We run and rent out cleaning machines for shops, clinics and offices with hard indoor floors. Night staff are short, so we need an autonomous floor scrubber that also sweeps, for our own fleet and for other operators.

1. Volume is 1,500 machines a year. The maker is a sheet-metal and plastics shop that assembles by hand. It can carry dedicated plastic moulds, but no progressive press tools.
2. In one pass it sweeps dry litter at least 650 mm wide, scrubs at least 350 mm wide with 20 kg or more on the brushes, and picks the water up.
3. It passes a 700 mm gap, and only parts that bend may be wider. It turns round in a 1.1 m aisle and is no higher than 1.1 m.
4. Mass without water is at most 150 kg.
5. It carries at least 20 litres of clean water and 18 litres of dirty water. Overfilling must not wet a motor or electronics.
6. One charge lasts four hours of normal duty, at 25.6 V.
7. It travels at 1.2 m/s or more, climbs a 5 degree ramp with full tanks and parks there without power. One person can push a dead machine.
8. It backs onto our dock. The dock's two flat contacts are 673 and 718 mm above the floor, on the centre line, and give 25 A. Its water spout is 442 mm up and 68 mm to the machine's left. Off the dock, nothing exposed may be live.
9. It detects people, low obstacles and floor edges, and stops when touched.
10. Staff push or pull it with 200 N at hand height, and put up to 800 N of foot force on its tail to help the nose over a sill.
11. Brushes and litter come out without tools. Whatever trails behind must survive catching on an edge.

---

**What the floor and the ramp ask**

With both tanks full the machine weighs 130 + 22 + 20 = 172 kg, or 1,687 N. With the tools raised, a 5 degree ramp takes 147 N and rolling about 34 N (2 %). The other hard cases are a brush deck that catches an edge, 200 N on the handle and 800 N on the tail.

**Where wheels, brushes and water sit**

From front to back come two side brushes, a sweep roller, the castor, two scrub discs, the drive wheels and a V-shaped squeegee. The battery stands low inside a saddle in the clean tank. The waste tank lies on top.

| Choice | Taken | Rejected, and why |
|---|---|---|
| Drive axle | Behind the discs, one castor 305 mm ahead | Beside the discs: the tyres start 196 mm from the centre and the discs reach almost 200 |
| Scrubbing | Two 200 mm discs | One 400 mm disc: it would run into the castor or, set farther back, into the tyres |
| Sweeping | 242 mm roller fed by two 330 mm side brushes | 650 mm roller: with bearings and belt it passes 700 mm, and it is rigid |
| Wheel drive | Direct hub motors | Gear motors: a dead machine would have to turn its gears |

The machine turns about the middle of its axle. The bumper's corner sweeps 575 mm on one side and the squeegee's end roller up to 342 mm on the other, so a turn takes 0.92 m. With bristles and blades it takes 1.04 m.

**Loaded brushes, wheels still on the floor**

An actuator that pressed the deck down directly could put more than 400 N into the floor and unload the wheels. Instead the deck hangs on parallel links 85 mm long, and the actuator's pin runs in a 15 mm slot against two 2.6 N/mm springs. With the deck's weight they give about 25 kg in mid-slot and 21 to 29 kg along it, an estimate still to be tested.

The squeegee has the same links and a 20 mm slot, without springs, so it rests on its own castors. Both tools pitch and roll on a spherical bearing. The squeegee also swings 5 degrees each way. Its beam hangs from two knobs in slots that are open to the rear, so it slips out when it snags.

**What each drive must give**

| Axis | Needed | Available |
|---|---|---|
| Drive wheel | 181 N × 0.07 m / 2 = 6.3 N m | 9 N m, 22 peak |
| Parking brake | 147 N × 0.07 m / 2 = 5.1 N m | 15 N m |
| Scrub disc | 142 N × 0.35 × 0.08 m = 4.0 N m | 4.5 N m |
| Deck lift, at the top | 12 kg × 9.81 × 3.6 = 424 N | 500 N |
| Squeegee lift | 7 kg × 9.81 = 69 N | 500 N |
| Sweeper lift | 69 N × 88 / 80 = 76 N | 500 N |

The factor 3.6 is the deck lift's leverage at full height, where the actuator lies flattest. The roller gets 0.96 N m through a 3:1 belt and each side brush 1.5 N m. Their bristle drag has to be measured.

Each wheel turns on a 6004 and a 6002 bearing on a fixed axle, with the motor and a spring-applied brake inside the drum. A standby battery and a switch under the tail open both brakes when the main supply is dead.

**Dirty water up, wet air out**

The squeegee's V leads water to a central throat, 28 × 20 mm. A hose full of water up to the riser's top needs 0.81 m × 9.81 = 7.9 kPa, and the vacuum motor gives 12. In the waste tank the riser throws water forward, away from the intake. The intake faces down behind a 38 mm float ball that closes it just above 20 litres. Wet air leaves through a hose and muffler under the tray.

**Pieces, materials and processes**

| Family | Material | Process and what it asks |
|---|---|---|
| Tray 6 mm, side frames 8 mm, bulkheads 4 mm | S235, powder coated | Laser, bend, weld: flat blanks, no press tools |
| Links, deck plate | Stainless 304 | Laser, links bent: they live in detergent |
| Axles, drums, hubs | C45, S235, aluminium | Turned: bearing seats in one set-up |
| Large covers | ABS, 3.5 mm | Injection moulded: draft, cross holes drilled later |
| Tanks | HDPE, 8 mm | Rotationally moulded: screws in slots take up shrinkage |
| Squeegee beam | Aluminium A380 | Die-cast: 4 mm walls, bosses cast in |
| Blades, flaps, gasket | Rubber, foam | Die cut |

The castor bridge is 86 × 10 mm over a 344 mm span. With the whole 1,687 N on it, it sees 145 N m / 1,433 mm³ = 101 MPa; S235 yields at 235.

Motors, actuators, pumps, battery, lidars, cameras, castors and brushes are bought.

**Leads, hoses and the dock**

Drivers, computer and boards stand in a dry bay ahead of the front bulkhead. The harness drops through lined slots and runs under the tray. Each wheel's lead passes through its hollow axle. The suction hose lies in an open channel in the rear cover, so it pulls off for clearing. Each charging inlet feeds the battery through a diode, which keeps the contact bars dead off the dock.

**Building and servicing it**

1. Weld and coat the chassis; fit wheels, castor, sweeper and both lifts.
2. Fit deck, squeegee, pumps and battery, then the clean tank over the battery.
3. Fit rear bulkhead with vacuum motor, waste tank, front bulkhead and electronics.
4. Close the covers, then fit bin, doors and side brushes.

A side door comes off by one hand screw and the litter bin slides out. Magnets hold the discs. The roller drops out when its sprung ends are pinched in, but the nose must be raised to let it pass. Each side brush hangs on one hand screw, which is also reached with the nose raised. The screw's head is only 4 mm thick and stays 19 mm above the floor. A 10 mm head would hang at 13 mm and strike a 5 degree ramp, which is 16.5 mm high there when the castor meets its foot.

**Check against the brief**

| Need | Verdict |
|---|---|
| 1 Volume, tooling | Met for plastic moulds and no progressive tools; open for the squeegee beam, whose casting die the buyer must agree to, or it must become bent sheet; not costed |
| 2 Widths | Met: sweeps 750 mm, scrubs 399 mm |
| 2 Brush load, pick-up | To be tested |
| 3 Gap, aisle, height | Met: 621 mm rigid, 1.04 m, 982 mm |
| 4 Mass | Met: 130 kg |
| 5 Water | Met: 22 and 20 litres; float shut-off to be tested; where an overfilled clean tank spills has to be worked out |
| 6 Four hours | Missed: the budget of 380 W gives the discs 120 W, but they need 245 N × 0.35 × 0.08 m × 23 rad/s = 158 W before motor losses. That leaves 25.6 V × 60 Ah / 418 W = 3.7 h with a new battery run right down and just 20 W for roller and side brushes; with one worn to 80 %, 2.9 h |
| 7 Speed, ramp, parking | Met on torque: 1.4 m/s; grip on a wet ramp to be tested |
| 7 Pushing | To be tested: about 34 N on the level with brakes open and tools up; if it dies with the discs down, they add 245 N × 0.35 = 86 N |
| 8 Dock | Met: contacts 673 and 718 mm up on the centre line, dead off the dock; port 442 mm up, 68 mm to the left. Open: the squeegee stands 0.1 m behind the contacts, so the buyer must say whether the dock reaches in over it |
| 9 Detection, touch stop | Detection to be tested, but missed at full speed for floor edges by the drop sensors, 0.24 m ahead of the castor; touch stop missed: the bumper yields 1 mm, the brakes need 0.39 m from 1.4 m/s, and flanks and tail have no switches |
| 10 Handle | To be tested: a pull loads each of the handle's two upper inserts in the tank wall with 626 N |
| 10 Foot force | The step sees about 115 MPa of 235 if both heels share the load, but 230 if one takes it all, so thicker cheeks have to be worked out; the tray above its heels to be tested; tipping missed, as the tail has no skids |
| 11 Tool-free | Met for litter bin and discs; missed for roller and side brushes, which need no tool, but a raised nose that nothing props |
| 11 Snagging | To be tested |

Weak spots I accept:

- The waste tank holds 2 litres less than the clean tank and is emptied by hand.
- The discs' bristles leave about 1 mm between them until load splays them.
- Blades change with twelve screws, and the beam's two levers release nothing.
- Some leads share a plug type and can be swapped, so until they get keyed plugs every input and output is tried after assembly.

**It can still hit, tip or drop on someone, and its charge runs out early**

The model that follows has none of these changes yet, and must not be released without them.

- The bumper yields about 1 mm, so it signals a touch but does not cushion it. From 1.4 m/s the two brakes alone take 1.4² × 172 × 0.07 / (2 × 30) = 0.39 m, and more if the tyres slide on a wet floor. It needs a soft face that yields by more than the stopping distance; that, and a lower speed near people, must be worked out. Flanks and tail need touch switches too.
- The drop sensors see a stair too late. The line laser must stop the machine sooner, or it must drive slower near edges.
- 800 N on the step gives 141 N m. That lifts the nose only if the centre of mass is within 110 mm of the axle, or 83 mm with both tanks full; otherwise staff must pull the handle too. Two skids under the tail must touch down before it can fall back on them; their height has to be worked out.
- The raised nose could drop on a hand that takes out the roller or a side brush, so a folding prop must lock it up; how high it holds the nose and where it folds away have to be worked out.
- The four hours are missed, with no reserve for battery ageing. An 80 Ah battery worn to 80 % lasts only 25.6 × 80 × 0.8 / 418 = 3.9 h, and adds about 5 kg and 3 litres; the clean tank can spare only 2, so the rest of the room must be found elsewhere. Four hours also take slower discs or a still larger battery, sized once the power is measured.

design.py (build123d, millimetres) builds the pieces and their assembly, and ends with product, the parts list, where each made piece names the folder of its shop programs. Its other words: bodies: what moves as one, the first standing still; joins: how the copies of a body hold; joints: a tree, each at 0 in the pose drawn; holds_by: the pair that keeps a setting, or hand, or load; flexible: thin and springy; stops: copies that meet at the end of a range; loops: pins that close a linkage; couples: gears, screws, belts and cables; rolls: how it runs on the floor; springs: their two ends; cables: drawn only; order: each copy with the way it comes from, and how far; show: about six seconds of the product at work; along: threaded on before the wire is fixed; slings: cloth or cord fast to two bodies; bends: pressed aside as the other moves; in_place: wound, tied or threaded where it sits; limbs: a latch, tab or flap that bends as part of its piece; carries: the load of its use; yearly: how many are made in a year; spec: the ratings, loads, sizes and flows of such a product; drives: what moves each axis. Part 1 of 7:

FILE: design.py
"""Autonomous sweeper and scrubber-dryer. x: the robot's left, y: back from the bumper's face, z: up from the floor."""
import functools
import math

from build123d import *


WALL = 3.5  # large covers
TRIM = 2.5  # small covers and caps
SEAM = 0.5  # each cover stands back so far from a seam
SIDES = (1, -1)  # left, right
PITCH = {3: 0.5, 4: 0.7, 5: 0.8, 6: 1, 8: 1.25, 12: 1.75}
SEAT = 0.011 / 2  # a bearing's seats are tight by this on the radius: k5 and N7

# Front shell: x, y, z of the pillar's inner crease and of its outer edge, from the foot up and over the shoulder
ARCH = [(193, 88, 190, 259, 282, 190), (178, 84, 250, 257, 236, 250), (166, 82, 300, 255, 201, 300), (160, 82, 360, 253, 185, 360), (165, 92, 478, 247, 198, 478), (174, 109, 692, 236, 232, 692),
        (175, 116, 765, 233, 245, 757), (176, 124, 802, 232, 254, 779), (176, 141, 834, 231, 265, 793), (177, 171, 859, 231, 277, 801), (178, 214, 871, 231, 291, 806), (178, 240, 874, 231, 305, 809)]
ARCH_CROWN = [(190, 20), (360, 14), (760, 13), (860, 2), (900, 2)]
SHELL_FOOT, SHELL_SEAM_Z, SHELL_TOP = 210, 692, 783
SHOULDER_SEAM = ((214, 871), (291, 806))
LEAN = 4.9
FLOOR = Plane((0, 93, 360), (1, 0, 0), (0, -1, math.tan(math.radians(LEAN))))  # floor of the front panel's recess
PANEL_FOOT, PANEL_HEAD, PANEL_WALL = 147, 159, 3
SMILE = [(0, 381, 500), (128, 394, 60), (158, 442, 30)]  # the brow's lower edge
SLOT = (111, 287, 312)  # front sensor slot: half width, from, to
PANEL_SCREWS = [(s * 125, v) for s in SIDES for v in (30, 200, 355)]
BROW_SCREWS = [(s * 134, 417) for s in SIDES]
HOOD = [(169, SHELL_FOOT), (141, 308, 28)]
HOOD_ROWS = [(200, 26, 38, 63, 83), (228, 26, 38, 63, 82), (240, 39, 46, 66, 81), (262, 51, 55, 68, 81), (316, 62, 64, 70, 82)]  # z, and y at x = 0, 55, 110, 175
HOOD_FLOOR = 94
HOOD_SCREWS = [(s * x, z) for s in SIDES for x, z in ((135, 228), (105, 288))]
LOW_LIDAR_Y = 55

# Black crown: brow and lid top
CROWN = [(72, 774), (90, 806), (123, 838), (162, 862), (204, 875), (318, 886), (440, 894), (600, 902)]
CROWN_HALF, CROWN_END, TONGUE_HALF, TONGUE_Y, EAR_Y = 158, 586, 134, 170, 205
DOME = Plane((0, 128, 841), (1, 0, 0), (0, -0.57, 0.82))
DOME_HOLE = 50
STRIP_X, STRIP = 112, (8.5, 459, 503)  # light strips: half width, from, to
BROW_EYES = [(-95, 409, 24, 24), (-36, 405, 50, 24), (46, 407, 92, 26)]  # lamp, colour camera, depth camera: x and height of the middle, width, height
BROW_BAR_X, BROW_BAR_V, BROW_BAR_W = 119, 417, 18
LID_SLOPE = 9.4
LID = Plane((0, 288, 806), (1, 0, 0), (0, -math.tan(math.radians(LID_SLOPE)), 1))  # the lid's lower edge
SCREEN = Plane((0, 428, 893), (1, 0, 0), (0, -0.06, 1))
SCREEN_HALF = (120, 77)
STOP_Y = 555
LID_TOP_SCREWS = [(s * 138, v, w) for s in SIDES for v, w in ((45, 52), (270, 38))]
LID_RIM_SCREWS = [(s * x, v, w) for s in SIDES for x, v, w in ((186, 40, 38), (182, 272, 25))]
LINER_TOP, LINER_UNDER, GASKET = 14, 3.3, 8  # soft foam, which the tank squeezes by a third with some 50 N on the latch
LINER_RIBS, LINER_RIB = [45 * k + 22.5 for k in range(-4, 4)], [(17.5, 4), (17.5, 13), (90, 24), (222, 24), (294.5, 13), (294.5, 4)]  # against the full suction
HINGE_RIB = [(-72, 64), (-62, 64), (-20, 61), (55, 66), (55, 92), (-72, 92)]
LATCH_HALF, LATCH_V = 50, 352

# Bumper, rails and doors: height at y = 0, slope, and half outline of each ring
BASE = [(10, 0, [(0, -9, 2400), (271, 13, 52), (277, 210, 2000), (277, 620)]), (112, 0.212, [(0, -6, 2400), (268, 16, 52), (274, 210, 2000), (273, 620)]),
        (145, 0.315, [(0, 22, 2200), (248, 43, 45), (269, 300, 1500), (266, 620)]), (147.5, 0.315, [(0, 80, 1500), (170, 94, 20), (185, 300, 1500), (185, 620)])]
NOSE_SEAM = [(62, 200), (93, 144), (120, 51), (130, 15)]
DOOR_SEAM = [(93, 144), (527, 236)]
TAIL_SEAM = [(488, 299), (537, 218)]
RAIL_EDGE = [(262, 10), (228, 174), (228, 640)]
BUMPER_FOOT, BUMPER_CHIN, DOOR_FOOT = 51, 30, 30
NECK = (197, 108, 208)  # half width, front, top
WELL = (41, 48, 113, 152)  # under the low lidar: half width, from, to, underside
NOSE_SCREW = (133, 75)
RAIL_SCREWS = [(119, 159), (323, 227), (483, 269)]
GRIP = [(380, 102, 3), (403, 107, 3), (389, 171, 3), (366, 166, 3)]
CATCH = (454, 149)
DOOR_MAGNET = (136, 95)

# Rear cover
TRUNK = [(130, 273), (238, 272.5), (800, 232.5)]  # z, half width
BACK = [(200, 668), (780, 651)]  # z, y
REAR_EDGE = [(488, 299), (525, 335, 60), (525, 728, 30), (572, 755), (700, 793)]
REAR_FOOT = [(537, 152), (700, 199)]
CONTACT_BLOCK, PORT_PLATE, SOCKET_PLATE = (-94, 94, 569, 750, 12), (-108, 115, 403, 478, 12), (109, 179, 248, 317, 12)
REAR_SLOT = (-100, 100, 490, 512, 10.9)
STEP_RECESS = [(69, 100), (69, 272, 15), (44, 302, 15)]
CHANNEL = [(-121, 100), (-121, 741, 22), (-213, 741, 30), (-213, 672, 30), (-180, 645, 20), (-180, 100)]
CHANNEL_FLOOR = Plane((0, 640, 200), (1, 0, 0), (0, -1, -0.055))
HOSE_X, INLET_Z = -150, 705
KEY = (187, 732)
GRILLES = [(128, 716, 27, 27), (-217, 602, 19, 32)]  # x, z, half width, half height
GRILLE_PITCH = 6
BACK_SCREW = (112, 763)
INLET_PLATE, INLET_SCREW = (-205, -126, 678, 733, 14), (-190, 722)
PORT_SEAM, SOCKET_SEAM, SOCKET_WEEP = (35, 103, 408, 473, 9), (124, 168, 254, 306, 7), (134, 260)
DRAIN_COLLAR = (35, 21, 558)  # half its height, half its slot, its front end
LIDAR_MASK, MASK_SCREWS, MASK_POST = (69, 486, 528, 2), [(s * 47, 501) for s in SIDES], 45  # half width, foot, top, thickness

# Tanks
TANK_WALL = 8
TANK_SIDE = Plane((267.5, 0, 255), (0, 1, 0), (1, 0, 0.0715))
TANK_FRONT, TANK_BACK, TANK_TAIL, SADDLE = 176, 534, 646, (156, 250)  # the battery stands in the saddle
TANK_SEAM = Plane((0, 222, 598), (1, 0, 0), (0, -0.08, 1))
MOUTH = Plane(LID.offset(-8).origin, (1, 0, 0), TANK_SEAM.z_dir)  # the waste tank's mouth is cut parallel to its floor
SIGHT_Y, SIGHT_Z = 347, (341, 535)
LEVEL_TICKS = (352, 444, 535)  # the top one is the full mark
BADGE = [(170, 520), (308, 530, 14), (308, 450, 14), (170, 440)]  # grooves in the side walls
HATCH = [(560, 410), (400, 398, 14), (400, 305, 14), (560, 318)]
FILL = Plane((213, 346, 618), (0, 1, 0), (0.545, 0, 0.839))
FILL_RECESS, FILL_NECK, FILL_VENT = (284, 412, 720), 66, (-41, -43)
DRAIN_RUN = [(600, 452), (478, 452), (330, 715)]
POD_BASE = [(378, 795, 14), (509, 817, 16), (578, 764, 8), (470, 702, 20)]
POD_FACE = [(428, 778, 8), (512, 793, 8), (543, 766, 6), (460, 736, 10)]
POD_SCREWS = [(402, 784), (473, 721), (553, 766)]
POD_EYES = [(461, 760), (507, 775)]

# Handle: x, z of its middle line, and y against z
HANDLE = [(0, 966), (80, 963), (135, 955), (154, 935), (166, 880), (173, 842), (160, 817), (130, 800), (98, 797), (70, 808), (60, 838)]
HANDLE_Y = [(760, 664), (845, 664), (885, 673), (990, 708)]
HANDLE_HALF, HANDLE_DEEP, HANDLE_BOW = 15.5, 12, 10
HANDLE_SCREWS = [(s * x, z) for s in SIDES for x, z in ((13, 965), (151, 941), (167, 828))]
HANDLE_BOLTS = [(s * x, z) for s in SIDES for x, z in ((98, 797), (62, 824))]
BUTTON = (58, 964, 23, 7)

# Chassis and upper frame
TRAY_TOP, TRAY_SHEET, TRAY_HALF, TRAY_FRONT, TRAY_BACK = 204, 6, 225, 128, 630
TRAY_BEND, BRACKET = 8, 4
TRAY_UNDER = TRAY_TOP - TRAY_SHEET
FRAME_X, FRAME_PLATE = 172, 8  # inner face of the side frames
FRAME_OUT = FRAME_X + FRAME_PLATE
FRAME = [(22, 44, 8), (22, 128, 8), (62, 150), (100, 150), (130, 176), (130, TRAY_UNDER), (604, TRAY_UNDER), (578, 40, 15), (500, 40, 12), (474, 124, 12), (304, 124, 10), (292, 70, 8), (170, 70, 15), (140, 44, 15)]
BRIDGE = (188, 274, 80, 90)  # from, to, underside, top
BIN, BIN_BEAD = (240, 186, 270, 158), 2  # half length, from, to, top; its beads drop outside the side frames
BIN_SILL, BIN_DAM = 101, [(190.5, 80), (191, 96), (207, 124), (210, 124), (211.2, 80)]  # litter flies in over a dam, 34 above the floor, and stays behind it
FRAME_LEAD = (105, 132, 14)
TAIL_SWITCH, BUMPER_SWITCH = (556, 135), (32, 100)  # on the side frames: isolator and brake release, which a hand reaches from behind; the bumper's switches
CABLE_SLOTS = {"front": ((40, 30, 10), [(s * 80, 151) for s in SIDES]), "side": ((18, 50, 8), [(s * 144, 465) for s in SIDES]), "rear": ((60, 28, 10), [(s * 135, 604) for s in SIDES]), "hose": ((120, 18, 7), [(-10, 443)])}
NOSE_BAR_TOP, NOSE_MOUNT, BUMPER_MOUNT = 150, 10, 17  # the bumper floats on six rubber buffers, and gives by the 1 mm of its seams
NOSE_SEAT = NOSE_BAR_TOP + NOSE_MOUNT
PLUNGER_Y, DROP_SENSOR = 12.8, (30, 46)
BRUSH_BASE, BRUSH_FLANGE_X = 43, 249
BULKHEAD, FRONT_WALL_Y, FRONT_WALL_HALF, REAR_WALL_Y, REAR_WALL_HALF = 4, 171, 173, 556, 215
LUG, LUG_RISE, CRANK, TALL_CRANK = 5, 15, (32, 30), (26, 59)
GUSSET_Y = 596
INSERT_FLANGE = 1
# Screws across the covers: x of the pad, y, z, x of the head's top, x of the frame behind
SHELL_SIDE_SCREWS = [(237, 211, 245, 240.5, TRAY_HALF), (218, 215, 706, 221.5, FRONT_WALL_HALF), (218, 268, 812, 221.5, FRONT_WALL_HALF)]
SCALLOPS = (9, 5.5, 5.5)
BUMPER_SIDE_SCREWS = [(266, 85, 120, 270, BRUSH_FLANGE_X), (266, 97, 77, 271.5, BRUSH_FLANGE_X)]
REAR_SIDE_SCREWS = [(265, 510, 290, 269.5, TRAY_HALF), (248, 543, 529, 252, REAR_WALL_HALF), (235, 543, 706, 239.4, REAR_WALL_HALF)]
CATCH_SEAT = 260
FRONT_FEET, REAR_FEET = [(s * 126, 154) for s in SIDES], [(s * 100, 577) for s in SIDES]
TANK_FRONT_SCREWS = [(s * 120, 300) for s in SIDES]
TANK_TIES, TANK_RIB = [(s * 110, 670) for s in SIDES], [(250, 545), (197, 650, 20), (197, 685, 20), (250, 757)]  # the waste tank is tied to both bulkheads, against the handle's pull
RIB_PLAN = [(114, 190), (195, 250)]  # the pad on its front that takes the ties
TANK_PLAY = 4  # the tanks' screws and the lid's hinges stand in slots, so far up or down, for the mouldings' shrinkage
POD_GROOVE, HANDLE_GROOVE = [(544, 724), (528, 752)], [(126, 745), (118, 796)]  # leads lie in these, outside the waste tank
CAMERA_GROOVE = [(631, 740), (640, 772), (640, 799), (670, 799), (670, 740)]
TANK_BACK_SCREWS = [(s * x, z) for s in SIDES for x, z in ((188, 380), (90, 680))]
TANK_LINKS = [(213, 228), (213, 570)]  # water below, air above
TANK_MOUTH = (-178, 178, 60, 262, 30)
HINGE_X, HINGE_AXIS, HINGE_SEAT = 104, (180, 856), 64
HINGE_SCREWS = [(s * HINGE_X + k, -72) for s in SIDES for k in (-14, 14)]
HINGE_BOLT_Z = 826
SLOT_SCREWS, LIDAR_BRACKET_SCREWS = [(s * 122, 299) for s in SIDES], [(s * 22, 393) for s in SIDES]
SHELL_CABLE_HOLES = [(0, 135), (-70, 408), (70, 408)]

# Electrics and water
BATTERY = (130, 256, 431, 425)  # half width, from, to, top
STRAP_Y, BATTERY_STOPS = 344, [(s * 96, y) for s in SIDES for y in (260.2, 426.8)]
DRIVER, DRIVER_AT = (140, 96, 30), [(s * 92, 385) for s in SIDES]
SOCKET_COLUMNS, SOCKET_GRID = {"wheel": 3, "brush": 6, "computer": 8}, (17, 12)  # two rows; each lead has a socket of its own
COMPUTER, COMPUTER_AT = (180, 88, 36), (0, 594)
BOARD, BOARD_AT, BOARD_RISE = (140, 90, 1.6), [(s * 82, 492) for s in SIDES], 8
BOARD_HOLES = [(a * 64, b * 39) for a in SIDES for b in SIDES]
CONTACTOR_AT, FUSE_AT, DIODE_AT, RELEASE_AT = (70, 345), (-60, 345), (-60, 380), (0, 274)  # on the back of the rear bulkhead
VACUUM, VACUUM_SHELF, VACUUM_PCD = (0, 455), 522, 160
VACUUM_OUTLET, EXHAUST_X, EXHAUST_HOLE = (50, 21, 80), -130, (-92, 478, 39)  # outlet: behind the axis, over the ears, reach; a hose takes the wet air out under the tray
PUMPS, VALVES, STRAINER_AT = [(95, 462), (95, 522)], [(-34, 495), (26, 495)], (-95, 530)  # scrub, rinse
SENSOR_SHELF = 478
OUTLET, DOCK_INLET, WASTE_OUTLET, RINSE = (500, 222), (510, 580), (-130, 276), (40, 690)
CLEAN_LEVELS, WASTE_LEVEL, WASTE_STEP = [(470, 250), (470, 540)], (-95, 600), [(562, 748), (720, 760)]  # the tanks report empty, 22 litres and 20 litres
CUFF_CLIP = 42
KEY_SEAT, STEP_FLOOR, PORT, SOCKET = 649, 655, (68, 442), (148, 284)
BARS, BAR = (673, 718), (148, 25, 8)
BAR_SCREWS = [(s * 50, z) for z in BARS for s in SIDES]
BAR_POST, POST_HOLE = 16, 9  # a brass post carries each bar's current through the plastic, and clamps none of it
PORT_SCREWS, SOCKET_SCREWS = [(x, 440) for x in (-85, 20)], [(122, 262), (122, 304)]
HOSE_CLIP_Z, DRAIN_PORT = (300, 533), (582, 452.5)
POD_CAMERA_TOP, HANDLE_BOLT_SEAT, HANDLE_LEAD = 10, 669, (118, 798)
STEP_AXIS, STEP_TOP, STEP_HALF, STEP_END = (672, 200), 214, 64, 738

# Drive wheels: heights along the axle count outward from the side frame
AXLE, WHEEL_D, TYRE_ON = (537, 70), 140, (16, 78)
AXLE_PCD, DRUM_D, DRUM_BORE, COVER_PCD = 44, 128, 108, 118
AXLE_PROFILE = [(0, -6), (12, -6), (12.5, -5.5), (12.5, 0), (30, 0), (30, 7), (12.5, 7), (12.5, 14), (10, 14), (10, 26), (9.5, 26), (9.5, 27.3), (10, 27.3), (10, 59.5), (9.5, 60), (7.5, 60), (7.5, 86.5), (7, 87), (0, 87)]
DRUM_PROFILE = [(DRUM_BORE / 2 + 0.5, 16), (DRUM_D / 2 - 0.5, 16), (DRUM_D / 2, 16.5), (DRUM_D / 2, 77.5), (DRUM_D / 2 - 0.5, 78), (DRUM_BORE / 2 + 0.5, 78), (DRUM_BORE / 2, 77.5), (DRUM_BORE / 2, 16.5)]
INNER_COVER = [(17.5, 8), (46, 8), (56, 11), (63.5, 11), (64, 11.5), (64, 16), (53.95, 16), (53.95, 19.5), (53.45, 20), (28, 20), (28, 26), (21.5, 26), (21 - SEAT, 25.5), (21 - SEAT, 14), (17.5, 14)]
OUTER_COVER = [(0, 92), (47, 92), (55, 87), (64, 87), (66, 84), (66, 78), (53.95, 78), (53.95, 75.5), (53.45, 75), (46, 75), (46, 78), (16.5, 78), (16 - SEAT, 78.5), (16 - SEAT, 87), (13, 87), (13, 88.5), (0, 88.5)]
STATOR, BRAKE = (97, 26, 58), (104, 60, 78)  # diameter, from, to
KEYS = [(6, 14, 49, 6.5), (5, 12, 69, 4.5)]  # DIN 6885 for stator and brake: width, length, middle, radius of the floor
AXLE_BORE, MOTOR_LEAD = 12, 9  # the lead has three phases of 2.5 mm2 and eleven cores of 0.2 mm2 for Hall sensors, encoder and brake
LEAD_WAY = Plane((0, 0, 27), (0, 1, 0), (-1, 0, 1))  # it leaves the axle at 45 degrees, opposite the keys
CASTOR_Y, CASTOR_PCD, CASTOR_TRAIL = 232, 72, 16

# Side brushes and sweep module
SIDE_BRUSH, SIDE_MOTOR_PCD, TUFT_REACH = (210, 69), 38, 165
TUFTS, TUFT_D, TUFT_ROOT, TUFT_SLOPE = 12, 3, (20, 31), 14  # free, the tufts reach 7 below the floor
SWEEP_PIVOT, SWEEP_MOTOR, ROLLER = (34, 56), (39, 99), (122, 78)
ROLLER_D, CHEEK_X, CHEEK, BELT_TAKE_UP = 100, 136, 4, 2
SWEEP_HOOD, RAMP = [(69, 62), (69, 108), (96, 136), (148, 170)], [(177, 64), (177, 96), (160, 143)]  # litter flies up the ramp, and the hood turns it into the bin
SWEEP_LUG_AT, SWEEP_ANCHOR = 137, (FRONT_WALL_Y - CRANK[1], 288)
PULLEY_X, PULLEY_TEETH, BELT_PITCH = 152, (16, 48), 3
BEARING_HOUSING = [(11, 11), (17.5, 11), (18, 10.5), (18, 4), (26, 4), (26.5, 3.5), (26.5, 0), (14.4, 0), (14 - SEAT, 0.4), (14 - SEAT, 8), (11, 8)]
GUARD_SCREWS = [(32, -38), (72, 38)]  # along the belt from the motor, and across it
HOUSING_PCD, STUB_HEXAGON, STUB_FLAT, PIN_END = 44, (14, 16), (4, 23), 4
ROLLER_HALF, CUP_TRAVEL = 121, 10  # the roller's sprung end cups are pinched in by hand, clear of both stubs, and it drops out
FLAP_SCREWS = [(x, 72) for x in (-110, 0, 110)]
FLAP_Y = RAMP[0][0] + BRACKET / 2

# Scrub deck and the two lifts
DISCS = [(100, 379), (-100, 395)]
DISC_D, DECK_Z, DECK_PLATE, DISC_MOTOR_PCD, DISC_PCD = 200, 60, 5, 76, 46
DISC_HUB = [(7.5, 0), (7.5, 24), (17.5, 24), (18, 23.5), (18, 18), (29.5, 18), (30, 17.5), (30, 10), (15, 10), (15, 0.5), (14.5, 0)]
HUB_Z, HUB_PIN, STUD_TURN, MAGNET_TURN = 34, 14, 60, 90
LINK, LINK_DROP, LINK_HALF, LINK_GAP = 85, 13, 34, 50
HANGER_Y, HANGER_Z, HANGER_IN = (290, 530), 110, 35.3  # deck, squeegee
DECK_TOP, BALL_Z, BALL = DECK_Z + DECK_PLATE, DECK_Z + DECK_PLATE / 2, (8, 16, 5, 13)  # deck and squeegee each hang on a spherical bearing GE 8: bore and width, ring, its width, ball
YOKE_Z, YOKE_SHEET, ROCK = BALL_Z + BALL[0] / 2, 6, (1.5, 2)  # they pitch and roll by so many degrees
YOKE_LUG, SLOT_RISE, FLOAT = (30, 32), (25, 30), (15, 20)  # deck, squeegee: the slot's place behind the knuckle, its top and its length
SLOT_GAP, FLOAT_WASHER, ANCHOR_RISE, LONG_ACTUATOR = 16.6, 1.6, 11, 10
SPRING_X, SPRING = 23, (1.6, 13)  # two springs of 2.6 N/mm and the deck's weight load the brushes with 21 to 29 kg along the slot, and with 25 kg in its middle
YOKE_HOLES = [(0, -1), (22, 35), (-22, 35)]
DECK_ANCHOR, SQUEEGEE_ANCHOR = (500, TRAY_UNDER - ANCHOR_RISE), (631, TRAY_TOP + TALL_CRANK[1])
NOZZLES = [(s * 62, y + 48) for (x, y), s in zip(DISCS, SIDES)]

BEAM_APEX, BEAM_SLOPE, BEAM_WIDE, BEAM_HALF, BEAM_Z, BEAM_BEND = 749, 0.275, 31, 274, (12, 52), 130
BLADE, BLADE_TOP, BLADE_TIP, BLADE_SET, STRAP = 3, 46, 343, 5, 1.5
STRAP_SCREWS = [s * x for s in SIDES for x in (92, 195, 260)]
BEAM_MOUNT, ELBOW_Y, ELBOW_SCREW, THROAT = (72, 714), 729, (27, 726), (28, 20, 9)
ARM_SCREWS, TAIL_CASTOR, END_ROLLER, TRIM_KNOB = [(155, 691), (207, 677)], (195, 741), (280, 659), (181, 684)
LEVER_AT = (122, 702)
SWING, SWING_PLATE = 5, 4  # at the stops an end roller stands 5 off its drive wheel
SWING_Z = BALL_Z - SWING_PLATE / 2

# Hoses, sensors and fittings
HOSE_D, HOSE_BORE, HOSE_OUT = 38, 28, 23
SPIGOT, CUFF_GRIP = 15, 1.7  # a hose's end goes so far into its rubber cuff, which it stretches by so much
SQUEEZE = 0.8  # a grommet is so much larger than its hole
ELBOW_END, ELBOW_FLANGE = (-52, ELBOW_Y - 32, 98), 7
CUFF_Z = 655
DOME_DEPTH = 42
REAR_EYE, REAR_EYES = (-43, 43, 781, 836, 8), (25, 802)
REAR_EYE_SCREWS = [(s * 31, 824) for s in SIDES]
REAR_EYE_WEEPS = [(s * 35, 789) for s in SIDES]
FLAP_POCKET = (-77, 80, 584, 645, 8)

LINK_GRIP, STEP_GRIP, ACTUATOR_GRIP = 2 * (HANGER_IN + YOKE_SHEET), 2 * (STEP_HALF + 0.5 + LUG), 16
FLOAT_GRIP = SLOT_GAP + 2 * (LUG + FLOAT_WASHER)
STANDPIPE, BEND_TOP = (596, 780), 815  # a return bend on the standpipe turns the vacuum's intake downward
CAGE, CAGE_DEEP, FLOAT_BALL, FLOAT_SEAT = (70, 492, 787), 66, 38, (16, 1.5)  # the ball floats half under, and meets its seat at z 775, just over the 20 litre level
BALL_REST = CAGE_DEEP - 3 - FLOAT_BALL / 2
BALL_RISE = BALL_REST - FLOAT_SEAT[1] - math.sqrt((FLOAT_BALL / 2) ** 2 - FLOAT_SEAT[0] ** 2)
RISER = [(486, INLET_Z), (486, 808), (430, 808), (412, 790)]  # y, z: it throws the water forward and down, away from the intake
HOOD_DECK = Plane((0, LOW_LIDAR_Y, 214.02), (1, 0, 0), (0, math.tan(math.radians(0.7)), 1))

# Plugs on the two boards: u, v
POWER_PLUGS = {"supply": (-46, -35), "key": (-24, -35), "control": (-2, -35), "computer": (-46, 35), "sensors": (-2, 35), "5 V": (42, 35)}
CONTROL_PLUGS = {"supply": (48, -37), "contactor": (24, -37), "pump": (10, -37), "rinse pump": (-4, -37), "valve": (-18, -37), "rinse valve": (-32, -37), "levels": (-48, -37),
                 "CAN": (44, 37), "stop": (22, 37), "lamps": (4, 37), "buttons": (-18, 37), "bumper": (-33, 37), "drops": (-48, 37)}
RED_WIRE, BLACK_WIRE, SIGNAL, WATER = "red rubber", "black rubber", "grey rubber", "white plastic"

CUT, KEEP = Mode.SUBTRACT, Mode.INTERSECT
X, Y, Z = Vector(1, 0, 0), Vector(0, 1, 0), Vector(0, 0, 1)
PLAN, SIDE, FRONT = Plane.XY, Plane.YZ, Plane.XZ  # sketches in (x, y), (y, z), (x, z)


def tan(angle):
    return math.tan(math.radians(angle))


def polar(radius, angle):
    return radius * math.cos(math.radians(angle)), radius * math.sin(math.radians(angle))


def along(rows, at):
    """The value at a place, on the straight lines between (place, value) rows."""
    (a, u), (b, v) = next((pair for pair in zip(rows, rows[1:]) if at <= pair[1][0]), rows[-2:])
    return u + (v - u) * (at - a) / (b - a)


def both(half):
    """A symmetric outline from its right half."""
    return [*half, *((-p[0], *p[1:]) for p in reversed(half) if p[0])]


def rect(u0, u1, v0, v1, r=0):
    return [(u0, v0, r), (u1, v0, r), (u1, v1, r), (u0, v1, r)]


def inset(points, by):
    """The outline of corners (u, v, radius) moved inward, by one amount or by one for each side."""
    spots = [Vector(p[0], p[1]) for p in points]
    hand = math.copysign(1, sum(a.cross(b).Z for a, b in zip(spots, spots[1:] + spots[:1])))
    by = list(by) if isinstance(by, (list, tuple)) else [by] * len(points)
    moved = []
    for k, p in enumerate(points):
        a, b = (spots[k] - spots[k - 1]).normalized(), (spots[(k + 1) % len(spots)] - spots[k]).normalized()
        turn = a.cross(b).Z * hand
        shift = (b * by[k - 1] - a * by[k]) / turn if abs(turn) > 1e-3 else Z.cross(a) * hand * by[k]
        radius = max(p[2] - math.copysign(1, turn) * (by[k - 1] + by[k]) / 2, 0.4) if len(p) > 2 and p[2] else 0
        moved.append((p[0] + shift.X, p[1] + shift.Y, radius))
    return moved


def path(points, closed=True):
    """Lines through (point, radius) corners, each corner rounded by its radius."""
    corners = []
    for k, (p, r) in enumerate(points):
        if not r or not closed and k in (0, len(points) - 1):
            corners.append((p, None, p))
            continue
        a, b = (points[k - 1][0] - p).normalized(), (points[(k + 1) % len(points)][0] - p).normalized()
        half = math.acos(a.dot(b)) / 2
        corners.append((p + a * r / math.tan(half), p + (a + b).normalized() * (r / math.sin(half) - r), p + b * r / math.tan(half)))
    edges = []
    for k, (start, middle, end) in enumerate(corners):
        if middle is not None:
            edges.append(Edge.make_three_point_arc(start, middle, end))
        following = corners[(k + 1) % len(corners)][0]
        if (closed or k < len(corners) - 1) and (following - end).length > 1e-5:
            edges.append(Edge.make_line(end, following))
    return Wire(edges)


def outline(plane, points, at=0):
    """A closed sketch of corners (u, v) or (u, v, radius), on a plane moved by at."""
    return path([(plane.from_local_coords((p[0], p[1], at)), p[2] if len(p) > 2 else 0) for p in points])


def slab(plane, points, start, end, draft=0):
    """An outline extruded from start to end; with draft it narrows toward end."""
    if draft:
        return stack(plane, [(start, points), (end, inset(points, abs(end - start) * tan(draft)))])
    return Solid.extrude(Face(outline(plane, points, start)), plane.z_dir * (end - start))


def ruled(sections):
    """A straight loft whose flat sides are true planes."""
    flat = lambda f: Face(Wire.make_polygon([e @ 0 for e in f.outer_wire().order_edges()])) if f.geom_type != GeomType.PLANE and f.is_planar else f
    return Solid(Shell([flat(f) for f in Solid.make_loft(sections, True).faces()])).fix()


def stack(plane, levels, straight=True):
    """A loft through (height, outline) levels."""
    return (ruled if straight else Solid.make_loft)([outline(plane, points, at) for at, points in levels])


def block(x0, x1, y0, y1, z0, z1):
    return Solid.make_box(abs(x1 - x0), abs(y1 - y0), abs(z1 - z0), Plane((min(x0, x1), min(y0, y1), min(z0, z1))))


def rod(at, way, d, length, d_end=None):
    """A cylinder or a cone from a point along a direction."""
    plane = Plane(tuple(at), z_dir=tuple(way))
    return Solid.make_cone(d / 2, d_end / 2, length, plane) if d_end not in (None, d) else Solid.make_cylinder(d / 2, length, plane)


def turned(profile, plane=PLAN):
    """A profile of (radius, height) corners revolved about the plane's normal."""
    return plane.location * Solid.revolve(Face(outline(FRONT, profile)), 360, Axis.Z)


def facing(at, way, x_dir=None):
    """The place of a piece whose z axis points along way."""
    return (Plane(tuple(at), z_dir=tuple(way)) if x_dir is None else Plane(tuple(at), tuple(x_dir), tuple(way))).location


def flipped(shape, side=-1):
    return shape.mirror(Plane.YZ) if side < 0 else shape


def pair(shape):
    return [shape, flipped(shape)]


def spot(shape, origin, way):
    """Where a line from origin first meets the shape."""
    return min((p for f in shape.faces() for p, _ in f.find_intersection_points(Axis(tuple(origin), tuple(way)))), key=lambda p: (p - Vector(origin)).dot(way))


def smooth_rows(rows, count):
    """Rows at even steps, on curves that pass through the given ones and never overshoot them."""
    steps = [math.dist(a, b) for a, b in zip(rows, rows[1:])]
    rates = [[(v - u) / h for u, v in zip(a, b)] for a, b, h in zip(rows, rows[1:], steps)]
    slopes = [rates[0], *([2 * p * q / (p + q) if p * q > 0 else 0 for p, q in zip(a, b)] for a, b in zip(rates, rates[1:])), rates[-1]]
    out = []
    for i in range(count):
        s, k = i * sum(steps) / (count - 1), 0
        while k < len(steps) - 1 and s > steps[k]:
            s, k = s - steps[k], k + 1
        t, h = s / steps[k], steps[k]
        out.append([(1 + 2 * t) * (1 - t) ** 2 * a + t * (1 - t) ** 2 * h * p + t * t * (3 - 2 * t) * b + t * t * (t - 1) * h * q for a, b, p, q in zip(rows[k], rows[k + 1], slopes[k], slopes[k + 1])])
    return out


def bowed(plane, points, bows):
    """A closed sketch whose side k bows outward by bows[k]."""
    spots = [Vector(p[0], p[1]) for p in points]
    hand = math.copysign(1, sum(a.cross(b).Z for a, b in zip(spots, spots[1:] + spots[:1])))
    edges = []
    for k, (a, b) in enumerate(zip(spots, spots[1:] + spots[:1])):
        middle = (a + b) / 2 + (b - a).normalized().cross(Z) * hand * bows.get(k, 0)
        a, middle, b = (plane.from_local_coords(p) for p in (a, middle, b))
        edges.append(Edge.make_three_point_arc(a, middle, b) if k in bows else Edge.make_line(a, b))
    return Wire(edges)


def dent(plane, points, floor, d=0, draft=3, top=45):
    """The tool for a recess with its floor at that height; with d, for the face that lies d behind it."""
    return stack(plane, [(floor - d, inset(points, -d + d * tan(draft))), (top, inset(points, -d - (top - floor) * tan(draft)))])


def boss(plane, u, v, start, length, d=9):
    """A drafted boss from its tip at start toward the wall."""
    return rod(plane.from_local_coords((u, v, start)), plane.z_dir * math.copysign(1, length), d, abs(length), d + 2 * abs(length) * tan(0.6))


def rib(x, side_view, root, way):
    """A rib at x with an outline in (y, z); it thins toward the top (way 1) or the bottom (way -1)."""
    low, high = (pick(z for _, z in side_view) for pick in (min, max))
    halves = [root / 2, root / 2 - (high - low) * tan(0.55)][::way]
    return slab(FRONT, [(x - halves[0], low), (x + halves[0], low), (x + halves[1], high), (x - halves[1], high)], 200, -800) & across(side_view)


def hole(plane, u, v, start, length, d):
    return rod(plane.from_local_coords((u, v, start)), plane.z_dir * math.copysign(1, length), d, abs(length))


def pilot(plane, u, v, start, end, d=3.45):
    """A drafted hole for a thread-forming screw."""
    return rod(plane.from_local_coords((u, v, start - 0.5)), plane.z_dir, d, end - start + 0.5, d - 2 * (end - start + 0.5) * tan(0.55))


def pilots(plane, spots, start, room):
    """Cored holes from the bosses' tips to just short of the wall round the room; a spot may give its own tip's height."""
    wall = lambda u, v: (spot(room, plane.from_local_coords((u, v, 300)), -plane.z_dir) - plane.origin).dot(plane.z_dir) - 1
    return [pilot(plane, u, v, *(tip or [start]), wall(u, v)) for u, v, *tip in spots]


def across(points, x0=-400, x1=400):
    return slab(SIDE, points, x0, x1)


def moved_by(points, dy, dz=0):
    return [(p[0] + dy, p[1] + dz, *p[2:]) for p in points]


# ---------- Front shell, panel, hood
@functools.cache
def arch(d):
    """The front of the body with its pillars, d inside the skin."""
    rows, sections = smooth_rows(ARCH, 26), []
    for k, (x1, y1, z1, x3, y3, z3) in enumerate(rows):
        inward, a, b = Vector(0, y3 - y1, z3 - z1), rows[max(k - 1, 0)], rows[min(k + 1, len(rows) - 1)]
        slant = 1 / inward.normalized().cross(Vector(0, b[1] - a[1], b[2] - a[2]).normalized()).length
        points = inset(both([(x1, 0), (x3 - 7, inward.length - 12), (x3 + 3.5, inward.length + 6)]), [d, d, -d / 2, d, d, d * slant])
        sections.append(bowed(Plane((0, y1, z1), (1, 0, 0), X.cross(inward)), points, {0: 4, 4: 4, 5: along(ARCH_CROWN, z1)}))
    return Solid.make_loft(sections)


def rail_top(y):
    return BASE[2][0] + BASE[2][1] * y


def shell_zone(by=0):
    """All that lies ahead of the front shell's rear edge."""
    edge = [Vector(-400, r[4] - by, r[5]) for r in smooth_rows(ARCH, 26)[2:-4]]
    (y0, z0), (y1, z1) = SHOULDER_SEAM
    foot, head = Vector(-400, 256 - by, rail_top(256) + 3.5), Vector(-400, y1 - 2 - by, z1)
    rest = [(y0 - 21 - by, z0 + 16), (y0 - 21 - by, 900), (0, 900), (0, SHELL_FOOT + by), (158, SHELL_FOOT + by), (174, rail_top(174) + 3.5 + by)]
    corners = [head, *(Vector(-400, y, z) for y, z in rest), foot]
    line = Edge.make_spline([foot, *(p for p in edge if foot.Z + 15 < p.Z < z1 - 4), head])
    return Solid.extrude(Face(Wire([line, *(Edge.make_line(a, b) for a, b in zip(corners, corners[1:]))])), X * 800)


def hood_outline():
    (x0, z0), top = HOOD
    return both([(x0 + 8, z0 - 28), top])


@functools.cache
def shell_body(d):
    sill = lambda w: inset(both([(PANEL_FOOT + w * 0.05, -3 - w * 1.1, 30), (PANEL_HEAD + w * 0.05, 420), (PANEL_HEAD + 1 + w * 0.05, 620)]), [-d, -d, -d, -d, -d, -d * 1.5])
    scallops = [flipped(dent(SIDE, rect(y - 50, y + r, z - r, z + r, r - 0.5), seat, d, 6, 270), s) for (_, y, z, seat, _), r in zip(SHELL_SIDE_SCREWS, SCALLOPS) for s in SIDES]
    return arch(d).cut(*scallops, stack(FLOOR, [(-d, sill(-d)), (27, sill(27))]), dent(FRONT, hood_outline(), -HOOD_FLOOR, d, 2, -40))


def shell_windows():
    return [slab(FRONT, rect(-PANEL_HEAD - 2, PANEL_HEAD + 2, SHELL_TOP, 950), -60, -260, 0.5), slab(FLOOR, rect(-SLOT[0], SLOT[0], SLOT[1], SLOT[2], 12), 5, -10),
            *(slab(FLOOR, rect(x, x + 85, v, v + 90, 15), 5, -10) for x in (-105, 20) for v in (25, 160)), slab(FRONT, rect(-20, 20, 222, 240, 6), -85, -105)]


def side_pads(screws, room, way):
    """Flats for the standoffs inside a cover, each run along the pull until it fades into the wall."""
    upright = lambda x, y, z: slab(PLAN, rect(x - 90 * tan(0.6), 300, y - 6.4, y + 8), z + 90, z - 7, 0.6)
    return [flipped(upright(x, y, z) if way == Z else block(x, 300, y - 5, y + 90, z - 5, z + 5), s) & room for x, y, z, *_ in screws for s in SIDES]


def side_seats(screws):
    """Where the heads of the screws across a cover's side walls lie, and the way out."""
    return [(Vector(s * seat, y, z), X * s) for x, y, z, seat, _ in screws for s in SIDES]


def sinks(seats, d=4, depth=9):
    """Clearance holes, countersunk 90 degrees."""
    r, head = d * 0.5625, d * 1.12
    return [turned([(0, -depth), (r, -depth), (r, r - head), (head, 0), (head, 9), (0, 9)], Plane(at, z_dir=way)) for at, way in seats]


def seam_line(skin):
    return block(-300, 300, 0, 300, SHELL_SEAM_Z - 0.5, SHELL_SEAM_Z + 0.5) - skin


@functools.cache
def shell_moulding():
    with BuildPart() as p:
        add(shell_body(0) & shell_zone())
        add(shell_body(WALL), mode=CUT)
        add(shell_windows(), mode=CUT)
        add([s for s in (seam_line(arch(0.6)) - block(-PANEL_HEAD + 8, PANEL_HEAD - 8, 0, 300, 600, 800)).solids()], mode=CUT)
    return p.part


def shell_holes():
    return [*((FLOOR.from_local_coords((u, v, 1)), -FLOOR.z_dir, 4.5, 7) for u, v in PANEL_SCREWS + BROW_SCREWS + SLOT_SCREWS + LIDAR_BRACKET_SCREWS),
            *((Vector(x, HOOD_FLOOR - 1, z), Y, 4.5, 7) for x, z in HOOD_SCREWS), *((FLOOR.from_local_coords((u, v, 45)), -FLOOR.z_dir, 14, 55) for u, v in SHELL_CABLE_HOLES)]


def drilled(holes):
    return [rod(at, way, d, depth) for at, way, d, depth, *_ in holes]


def make_front_shell():
    with BuildPart() as p:
        add(shell_moulding())
        add(drilled(shell_holes()) + sinks(side_seats(SHELL_SIDE_SCREWS)), mode=CUT)
    return p.part


def local(plane, shapes):
    return [plane.to_local_coords(s) for s in shapes] if isinstance(shapes, list) else plane.to_local_coords(shapes)


def smile(by=0):
    return inset(both([*SMILE, (CROWN_HALF, 600)]), by)


def make_front_panel():
    """Built on the floor of its recess."""
    slot = rect(-SLOT[0], SLOT[0], SLOT[1], SLOT[2], 12)
    with BuildPart() as p:
        add(local(FLOOR, arch(0)) & slab(PLAN, both([(PANEL_FOOT - 0.5, -6, 30), (PANEL_HEAD - 0.8, 428)]), 2, 40))
        add(local(FLOOR, arch(PANEL_WALL)), mode=CUT)
        add(local(FLOOR, seam_line(arch(0.6))), mode=CUT)
        add([f & local(FLOOR, arch(PANEL_WALL / 2)) for f in (slab(PLAN, inset(slot, -2.2), 40, 0.5, 0.6), *(boss(PLAN, u, v, 0, 40) for u, v in PANEL_SCREWS))])
        add([slab(PLAN, inset(slot, 0.6), -1, 40, -0.6), slab(PLAN, smile(-1), -1, 50), *pilots(PLAN, PANEL_SCREWS, 0, local(FLOOR, arch(PANEL_WALL)))], mode=CUT)
    return p.part


@functools.cache
def hood_body(d):
    def section(z, *ys):
        points = [Vector(x, ys[abs(k)] + d * 1.15, z) for k, x in zip(range(-3, 4), (-175, -110, -55, 0, 55, 110, 175))]
        back = [points[-1], Vector(175, 130 + d, z), Vector(-175, 130 + d, z), points[0]]
        return Wire([Edge.make_spline(points), *(Edge.make_line(a, b) for a, b in zip(back, back[1:]))])
    return Solid.make_loft([section(*r) for r in smooth_rows(HOOD_ROWS, 16)]) & slab(FRONT, inset(both(HOOD), d + SEAM), -HOOD_FLOOR - d, -10, 0.7)


@functools.cache
def hood_moulding():
    with BuildPart() as p:
        add(hood_body(0))
        add(hood_body(PANEL_WALL), mode=CUT)
        add([boss(FRONT, x, z, -HOOD_FLOOR, 60) & hood_body(PANEL_WALL / 2) for x, z in HOOD_SCREWS])
        add(pilots(FRONT, HOOD_SCREWS, -HOOD_FLOOR, hood_body(PANEL_WALL)), mode=CUT)
    return p.part


def hood_holes():
    return [(Vector(x, y, SHELL_FOOT - 1), Z, d, 7) for x, y, d in ((0, LOW_LIDAR_Y, 12), (13, LOW_LIDAR_Y + 8, 3.4), (-13, LOW_LIDAR_Y + 8, 3.4))]


def make_lidar_hood():
    with BuildPart() as p:
        add(hood_moulding())
        add(drilled(hood_holes()), mode=CUT)
    return p.part

# ---------- Brow and lid
@functools.cache
def crown(d):
    """All under the curve that brow and lid top share."""
    curve = Edge.make_spline([(-200, y, z) for y, z in CROWN])
    points = [curve.position_at(t) + curve.tangent_at(t).cross(X) * d for t in (0, 0.03, 0.06, 0.1, 0.15, 0.2, 0.25, 0.3, 0.4, 0.5, 0.65, 0.8, 1)]
    rest = [points[-1], Vector(-200, points[-1].Y, 700 - d), Vector(-200, points[0].Y, 700 - d), points[0]]
    return Solid.extrude(Face(Wire([Edge.make_spline(points), *(Edge.make_line(a, b) for a, b in zip(rest, rest[1:]))])), X * 400)


@functools.cache
def brow_body(d):
    """Built on the floor of the front recess."""
    nose = lambda y: inset(both([(0, y - 6, 900), (CROWN_HALF + 6, y + 14, 42), (CROWN_HALF + 12, 260)]), d)
    chin = stack(PLAN, [(735, nose(102)), (784, nose(79)), (900, nose(74))])
    body = local(FLOOR, crown(d) & chin) & slab(PLAN, smile(d), -110, 70, 0.5)
    pockets = [dent(PLAN, rect(x - w / 2, x + w / 2, v - h / 2, v + h / 2, 10), BROW_BAR_W + TRIM + 3, d, 6, 60) for x, v, w, h in BROW_EYES]
    return body.cut(*pockets)


def brow_zone(by=0):
    """The brow ends on the recess floor, beside the pillars' edges and at the lid."""
    behind = local(FLOOR, across([(0, 700), (FLOOR.origin.Y + 340 * tan(LEAN) - by, 700), (FLOOR.origin.Y + 455 * tan(LEAN) - by, 815), (172 - by, 852 + by), (EAR_Y - 6 - by, 865 + by), (EAR_Y - 1 - by, 880), (0, 900)]))
    return behind - local(FLOOR, block(-TONGUE_HALF - 1, TONGUE_HALF + 1, TONGUE_Y - 3 - by, 300, 800, 950))


def strip_outline(side, by=0):
    half, v0, v1 = STRIP
    return inset(rect(side * STRIP_X - half, side * STRIP_X + half, v0, v1, half - 0.5), by)


def brow_counterbores():
    return [boss(PLAN, s * BROW_BAR_X, BROW_BAR_V, BROW_BAR_W + 3, 70, 6.6) for s in SIDES]


@functools.cache
def brow_moulding():
    bar = [(s * BROW_BAR_X, BROW_BAR_V) for s in SIDES]
    with BuildPart() as p:
        add(brow_body(0) & brow_zone())
        add(brow_body(PANEL_WALL), mode=CUT)
        add([f & brow_body(PANEL_WALL / 2) for f in (*(boss(PLAN, u, v, 0, 60) for u, v in BROW_SCREWS), *(boss(PLAN, u, v, BROW_BAR_W, 40, 11) for u, v in bar))])
        add([*(slab(PLAN, strip_outline(s), -80, 60) for s in SIDES), *pilots(PLAN, BROW_SCREWS, 0, brow_body(PANEL_WALL)), *brow_counterbores(), *(hole(PLAN, u, v, BROW_BAR_W - 1, 5, 3.4) for u, v in bar)], mode=CUT)
        add([slab(PLAN, rect(x - w / 2 + 4, x + w / 2 - 4, v - 8, v + 8, 7.5), 10, 40) if w > 60 else hole(PLAN, x, v, 10, 30, 17) for x, v, w, h in BROW_EYES], mode=CUT)
    return p.part


def brow_holes():
    return [(local(FLOOR, DOME.from_local_coords((0, 0, 12))), local(FLOOR, FLOOR.origin - DOME.z_dir), DOME_HOLE, 24)]


def make_brow():
    with BuildPart() as p:
        add(brow_moulding())
        add(drilled(brow_holes()), mode=CUT)
    return p.part


def make_light_strip():
    """Fills its slot in the brow; built on the floor of the front recess."""
    with BuildPart() as p:
        add(local(FLOOR, crown(-0.8)) & slab(PLAN, strip_outline(0, 0.05), -26, 60, 0.55))
        add(local(FLOOR, crown(2.4)), mode=CUT)
    return p.part


def strip_seat(side):
    """The place of the lamp behind a light strip."""
    low, high = (spot(crown(2.4), FLOOR.from_local_coords((side * STRIP_X, v, 100)), -FLOOR.z_dir) for v in (STRIP[1] + 12, STRIP[2] - 14))
    return Plane((low + high) / 2, X, X.cross(high - low)).offset(-0.12), (high - low).length


def make_strip_lamp():
    half = strip_seat(1)[1] / 2
    return plate(rect(-5, 5, -half, half, 1), -3)


def collar_body(d):
    return rod((0, 0, -12 - d), Z, 106 - d * 0.8, 21, 56 - d * 0.8)


def make_dome_collar():
    with BuildPart() as p:
        add(collar_body(0) & rod((0, 0, -20), Z, 84, 40, 82))
        add([collar_body(TRIM), local(DOME, crown(-0.03)), rod((0, 0, -20), Z, DOME_HOLE, 40)], mode=CUT)
    return p.part


def sloped(z0, slope, points, drop=0):
    """An outline, given in plan, on the plane z = z0 + slope y."""
    return outline(Plane((0, 0, z0 - drop), (1, 0, 0), (0, -slope, 1)), [(p[0], p[1] * math.hypot(1, slope), *p[2:]) for p in points])


@functools.cache
def rim_body(d):
    """The grey rim of the lid; built on its lower edge."""
    ring = lambda x0, x1, v, r, by: inset(both([(x0, -130 - 2 * d), (x1, v, r)]), by)
    rings = [outline(LID, ring(233, 228, 368, 108, d), -d), outline(LID, ring(230, 225, 365, 106, d), 15 - d / 3),
             sloped(857, 0.066, inset(both([(179, 170 - 2 * d), (176, 606, 70)]), d / 3), d), sloped(858.5, 0.066, both([(160, 170 - d), (158, 587, 55)]), d)]
    body = local(LID, ruled(rings))
    return body - dent(PLAN, rect(-LATCH_HALF - 2, LATCH_HALF + 2, LATCH_V, 400, 5), -20, d, 2, 60)


def rim_zone(by=0):
    (y0, z0), (y1, z1) = SHOULDER_SEAM
    edge = lambda t: (y0 + (y1 - y0) * t + by + SEAM, z0 + (z1 - z0) * t)
    return local(LID, across([edge(-0.3), edge(1.5), (700, 773), (700, 950)])) & block(-300, 300, -200, 500, -0.01 + by, 200)


def lid_top_outline(by=0):
    return inset(both([(CROWN_HALF, 100), (CROWN_HALF - 1, CROWN_END, 54)]), by)


def make_lid_rim():
    opening = [(x, (y - LID.origin.Y) * 0.996 + 12, r) for x, y, r in lid_top_outline(-0.8)]
    with BuildPart() as p:
        add(rim_body(0) & rim_zone())
        add([rim_body(WALL), slab(PLAN, opening, -10, 120)], mode=CUT)
        add([boss(PLAN, *at, 50) & rim_body(WALL / 2) for at in LID_RIM_SCREWS])
        add(pilots(PLAN, LID_RIM_SCREWS, 0, rim_body(WALL)), mode=CUT)
    return p.part


@functools.cache
def lid_top_body(d):
    """Built on the lid's lower edge."""
    plan = [(x, (y - LID.origin.Y) * 0.996 + 12, r) for x, y, r in lid_top_outline(d)]
    body = local(LID, crown(d)) & slab(PLAN, plan, 10, 110, 0.6)
    glass = dent(SCREEN, rect(-SCREEN_HALF[0], SCREEN_HALF[0], -SCREEN_HALF[1], SCREEN_HALF[1], 4), -4, d, 35, 12)
    speaker = dent(Plane((0, 255, 879), (1, 0, 0), (0, -0.055, 1)), [(-44, -75), (44, -75), (44, 55, 43), (-44, 55, 43)], 0, d, 45, 14)
    return body.cut(local(LID, glass), local(LID, speaker))


def lid_top_zone(by=0):
    side = local(LID, across([(150, 850 + by), (EAR_Y, 864 + by), (318, 876 + by), (600, 893 + by), (600, 1050), (150, 1050)]))
    tongue, ear = (local(LID, Vector(0, y, z)).Y + by for y, z in ((TONGUE_Y + 1, 864), (EAR_Y + 2, 875)))
    return side.cut(block(-200, 200, -200, tongue, 0, 300), *pair(block(TONGUE_HALF - by, 200, -200, ear, 0, 300)))


def screen_window():
    return rect(-SCREEN_HALF[0] + 2, SCREEN_HALF[0] - 2, -SCREEN_HALF[1] + 2, SCREEN_HALF[1] - 2, 3)


@functools.cache
def lid_top_moulding():
    with BuildPart() as p:
        add(lid_top_body(0) & lid_top_zone())
        add([lid_top_body(PANEL_WALL), Pos(0, 0, -9) * Solid.extrude(Face(local(LID, outline(SCREEN, screen_window(), -5.5))), Z * 18)], mode=CUT)
        add([f & lid_top_body(PANEL_WALL / 2) for f in (*(boss(PLAN, *at, 50) for at in LID_TOP_SCREWS), *(boss(PLAN, u, v, HINGE_SEAT, 40) for u, v in HINGE_SCREWS))])
        add([rib(u, HINGE_RIB, 2.4, -1) & lid_top_body(PANEL_WALL / 2) for u, _ in HINGE_SCREWS])
        add(pilots(PLAN, LID_TOP_SCREWS, 0, lid_top_body(PANEL_WALL)) + pilots(PLAN, HINGE_SCREWS, HINGE_SEAT, lid_top_body(PANEL_WALL)), mode=CUT)
    return p.part


def stop_seat():
    """The stop button's place on the lid top."""
    front, middle, back = (spot(crown(0), (0, STOP_Y + k, 950), -Z) for k in (-14, 0, 14))
    return Plane(middle, (1, 0, 0), X.cross(back - front))


def lid_top_holes():
    seat = stop_seat()
    mics = [(local(LID, Vector(*polar(35, 30 + 60 * k), 890) + Y * 264), -Z, 2, 22) for k in range(6)]
    return [(local(LID, seat.origin + seat.z_dir * 2), local(LID, LID.origin - seat.z_dir), 22.5, 8), *mics]


def make_lid_top():
    with BuildPart() as p:
        add(lid_top_moulding())
        add(drilled(lid_top_holes()), mode=CUT)
    return p.part


# ---------- Bumper, rails and doors
@functools.cache
def base(d):
    """The lower body, d inside the skin."""
    shifts = [(d, d), (d, d / 4), (d * 0.7, d), (0, d * 1.05)]
    return ruled([sloped(z0, slope, inset(both(half), by), drop) for (z0, slope, half), (by, drop) in zip(BASE, shifts)])


def flank(by=0):
    """What rail and door take of the left side; by moves the seams into it."""
    return across([*moved_by(NOSE_SEAM, by), (640, 15), (640, 400), (62 + by, 400)], 100, 400) & slab(PLAN, [*moved_by(RAIL_EDGE, by), (400, 640), (400, 10)], 0, 450)


def under_bumper(by=0):
    return slab(FRONT, both([(0, BUMPER_CHIN - 11 + by, 1050), (268, BUMPER_FOOT + by), (420, BUMPER_FOOT + by), (420, -100)]), 100, -700)


def well_outline(by=0):
    return inset(rect(-WELL[0], WELL[0], WELL[1], 200, 6), by)


@functools.cache
def bumper_body(d):
    half, front, top = NECK
    return base(d) + slab(PLAN, inset(both([(0, front - 8, 2000), (half + 2, front + 5, 10), (half + 2, 300)]), d), 150, top - d, 2)


@functools.cache
def bumper_moulding():
    with BuildPart() as p:
        add(bumper_body(0) & slab(PLAN, both([(300, -50), (300, 172), (NECK[0] - 11, 172), (NECK[0] - 11, NECK[1] + 16)]), 0, 300))
        add(bumper_body(WALL), mode=CUT)
        add(side_pads(BUMPER_SIDE_SCREWS, base(WALL / 2), Z))
        add([*pair(flank(-SEAM)), under_bumper(), slab(PLAN, well_outline(), 140, 220)], mode=CUT)
        add([boss(PLAN, s * NOSE_SCREW[0], NOSE_SCREW[1], NOSE_SEAT, 40, 13) & base(WALL / 2) for s in SIDES])
        add([tool for s in SIDES for tool in (boss(PLAN, s * NOSE_SCREW[0], NOSE_SCREW[1], NOSE_SEAT + 3, 40, 8.4), hole(PLAN, s * NOSE_SCREW[0], NOSE_SCREW[1], NOSE_SEAT - 1, 6, 4.5))], mode=CUT)
    return p.part


def make_bumper():
    with BuildPart() as p:
        add(bumper_moulding())
        add(sinks(side_seats(BUMPER_SIDE_SCREWS)), mode=CUT)
    return p.part


def well_body(d):
    return slab(PLAN, inset(rect(-WELL[0], WELL[0], WELL[1], WELL[2] + 1, 6), 0.05 + d), NECK[2] + d, WELL[3] + d, 0.5)


def well_zone(by=0):
    return across([(40, 140), (140, 140), (140, NECK[2] - 1 - by), (NECK[1] - 4, NECK[2] - 1 - by), (NECK[1] - 5, rail_top(NECK[1]) + 1 - by), (40, rail_top(40) + 0.5 - by)])


def make_lidar_well():
    with BuildPart() as p:
        add(well_body(0) & well_zone())
        add(well_body(TRIM), mode=CUT)
    return p.part


def door_seam(y):
    return along(DOOR_SEAM, y)


def rail_seat(y):
    return BRUSH_FLANGE_X if y < 150 else TRAY_HALF


def make_side_rail(side=1):
    (y0, z0), (y1, z1) = TAIL_SEAM
    tail = lambda z: along([(z1, y1), (z0, y0)], z) - SEAM * 2
    with BuildPart() as p:
        add(base(0) & flank(SEAM) & across([(50, door_seam(50) + SEAM), (tail(236), door_seam(tail(236)) + SEAM), (tail(330), 330), (50, 330)]))
        add(base(WALL), mode=CUT)
        add([boss(SIDE, y, z, rail_seat(y), 60, 13) & base(WALL / 2) for y, z in RAIL_SCREWS])
        add([tool for y, z in RAIL_SCREWS for tool in (boss(SIDE, y, z, rail_seat(y) + 3, 60, 8.2), hole(SIDE, y, z, rail_seat(y) - 1, 6, 4.5))], mode=CUT)
        if side < 0:
            mirror(about=Plane.YZ, mode=Mode.REPLACE)
    return p.part


@functools.cache
def door_body(d):
    return base(d) - dent(SIDE, GRIP, 258, d, 3, 290)
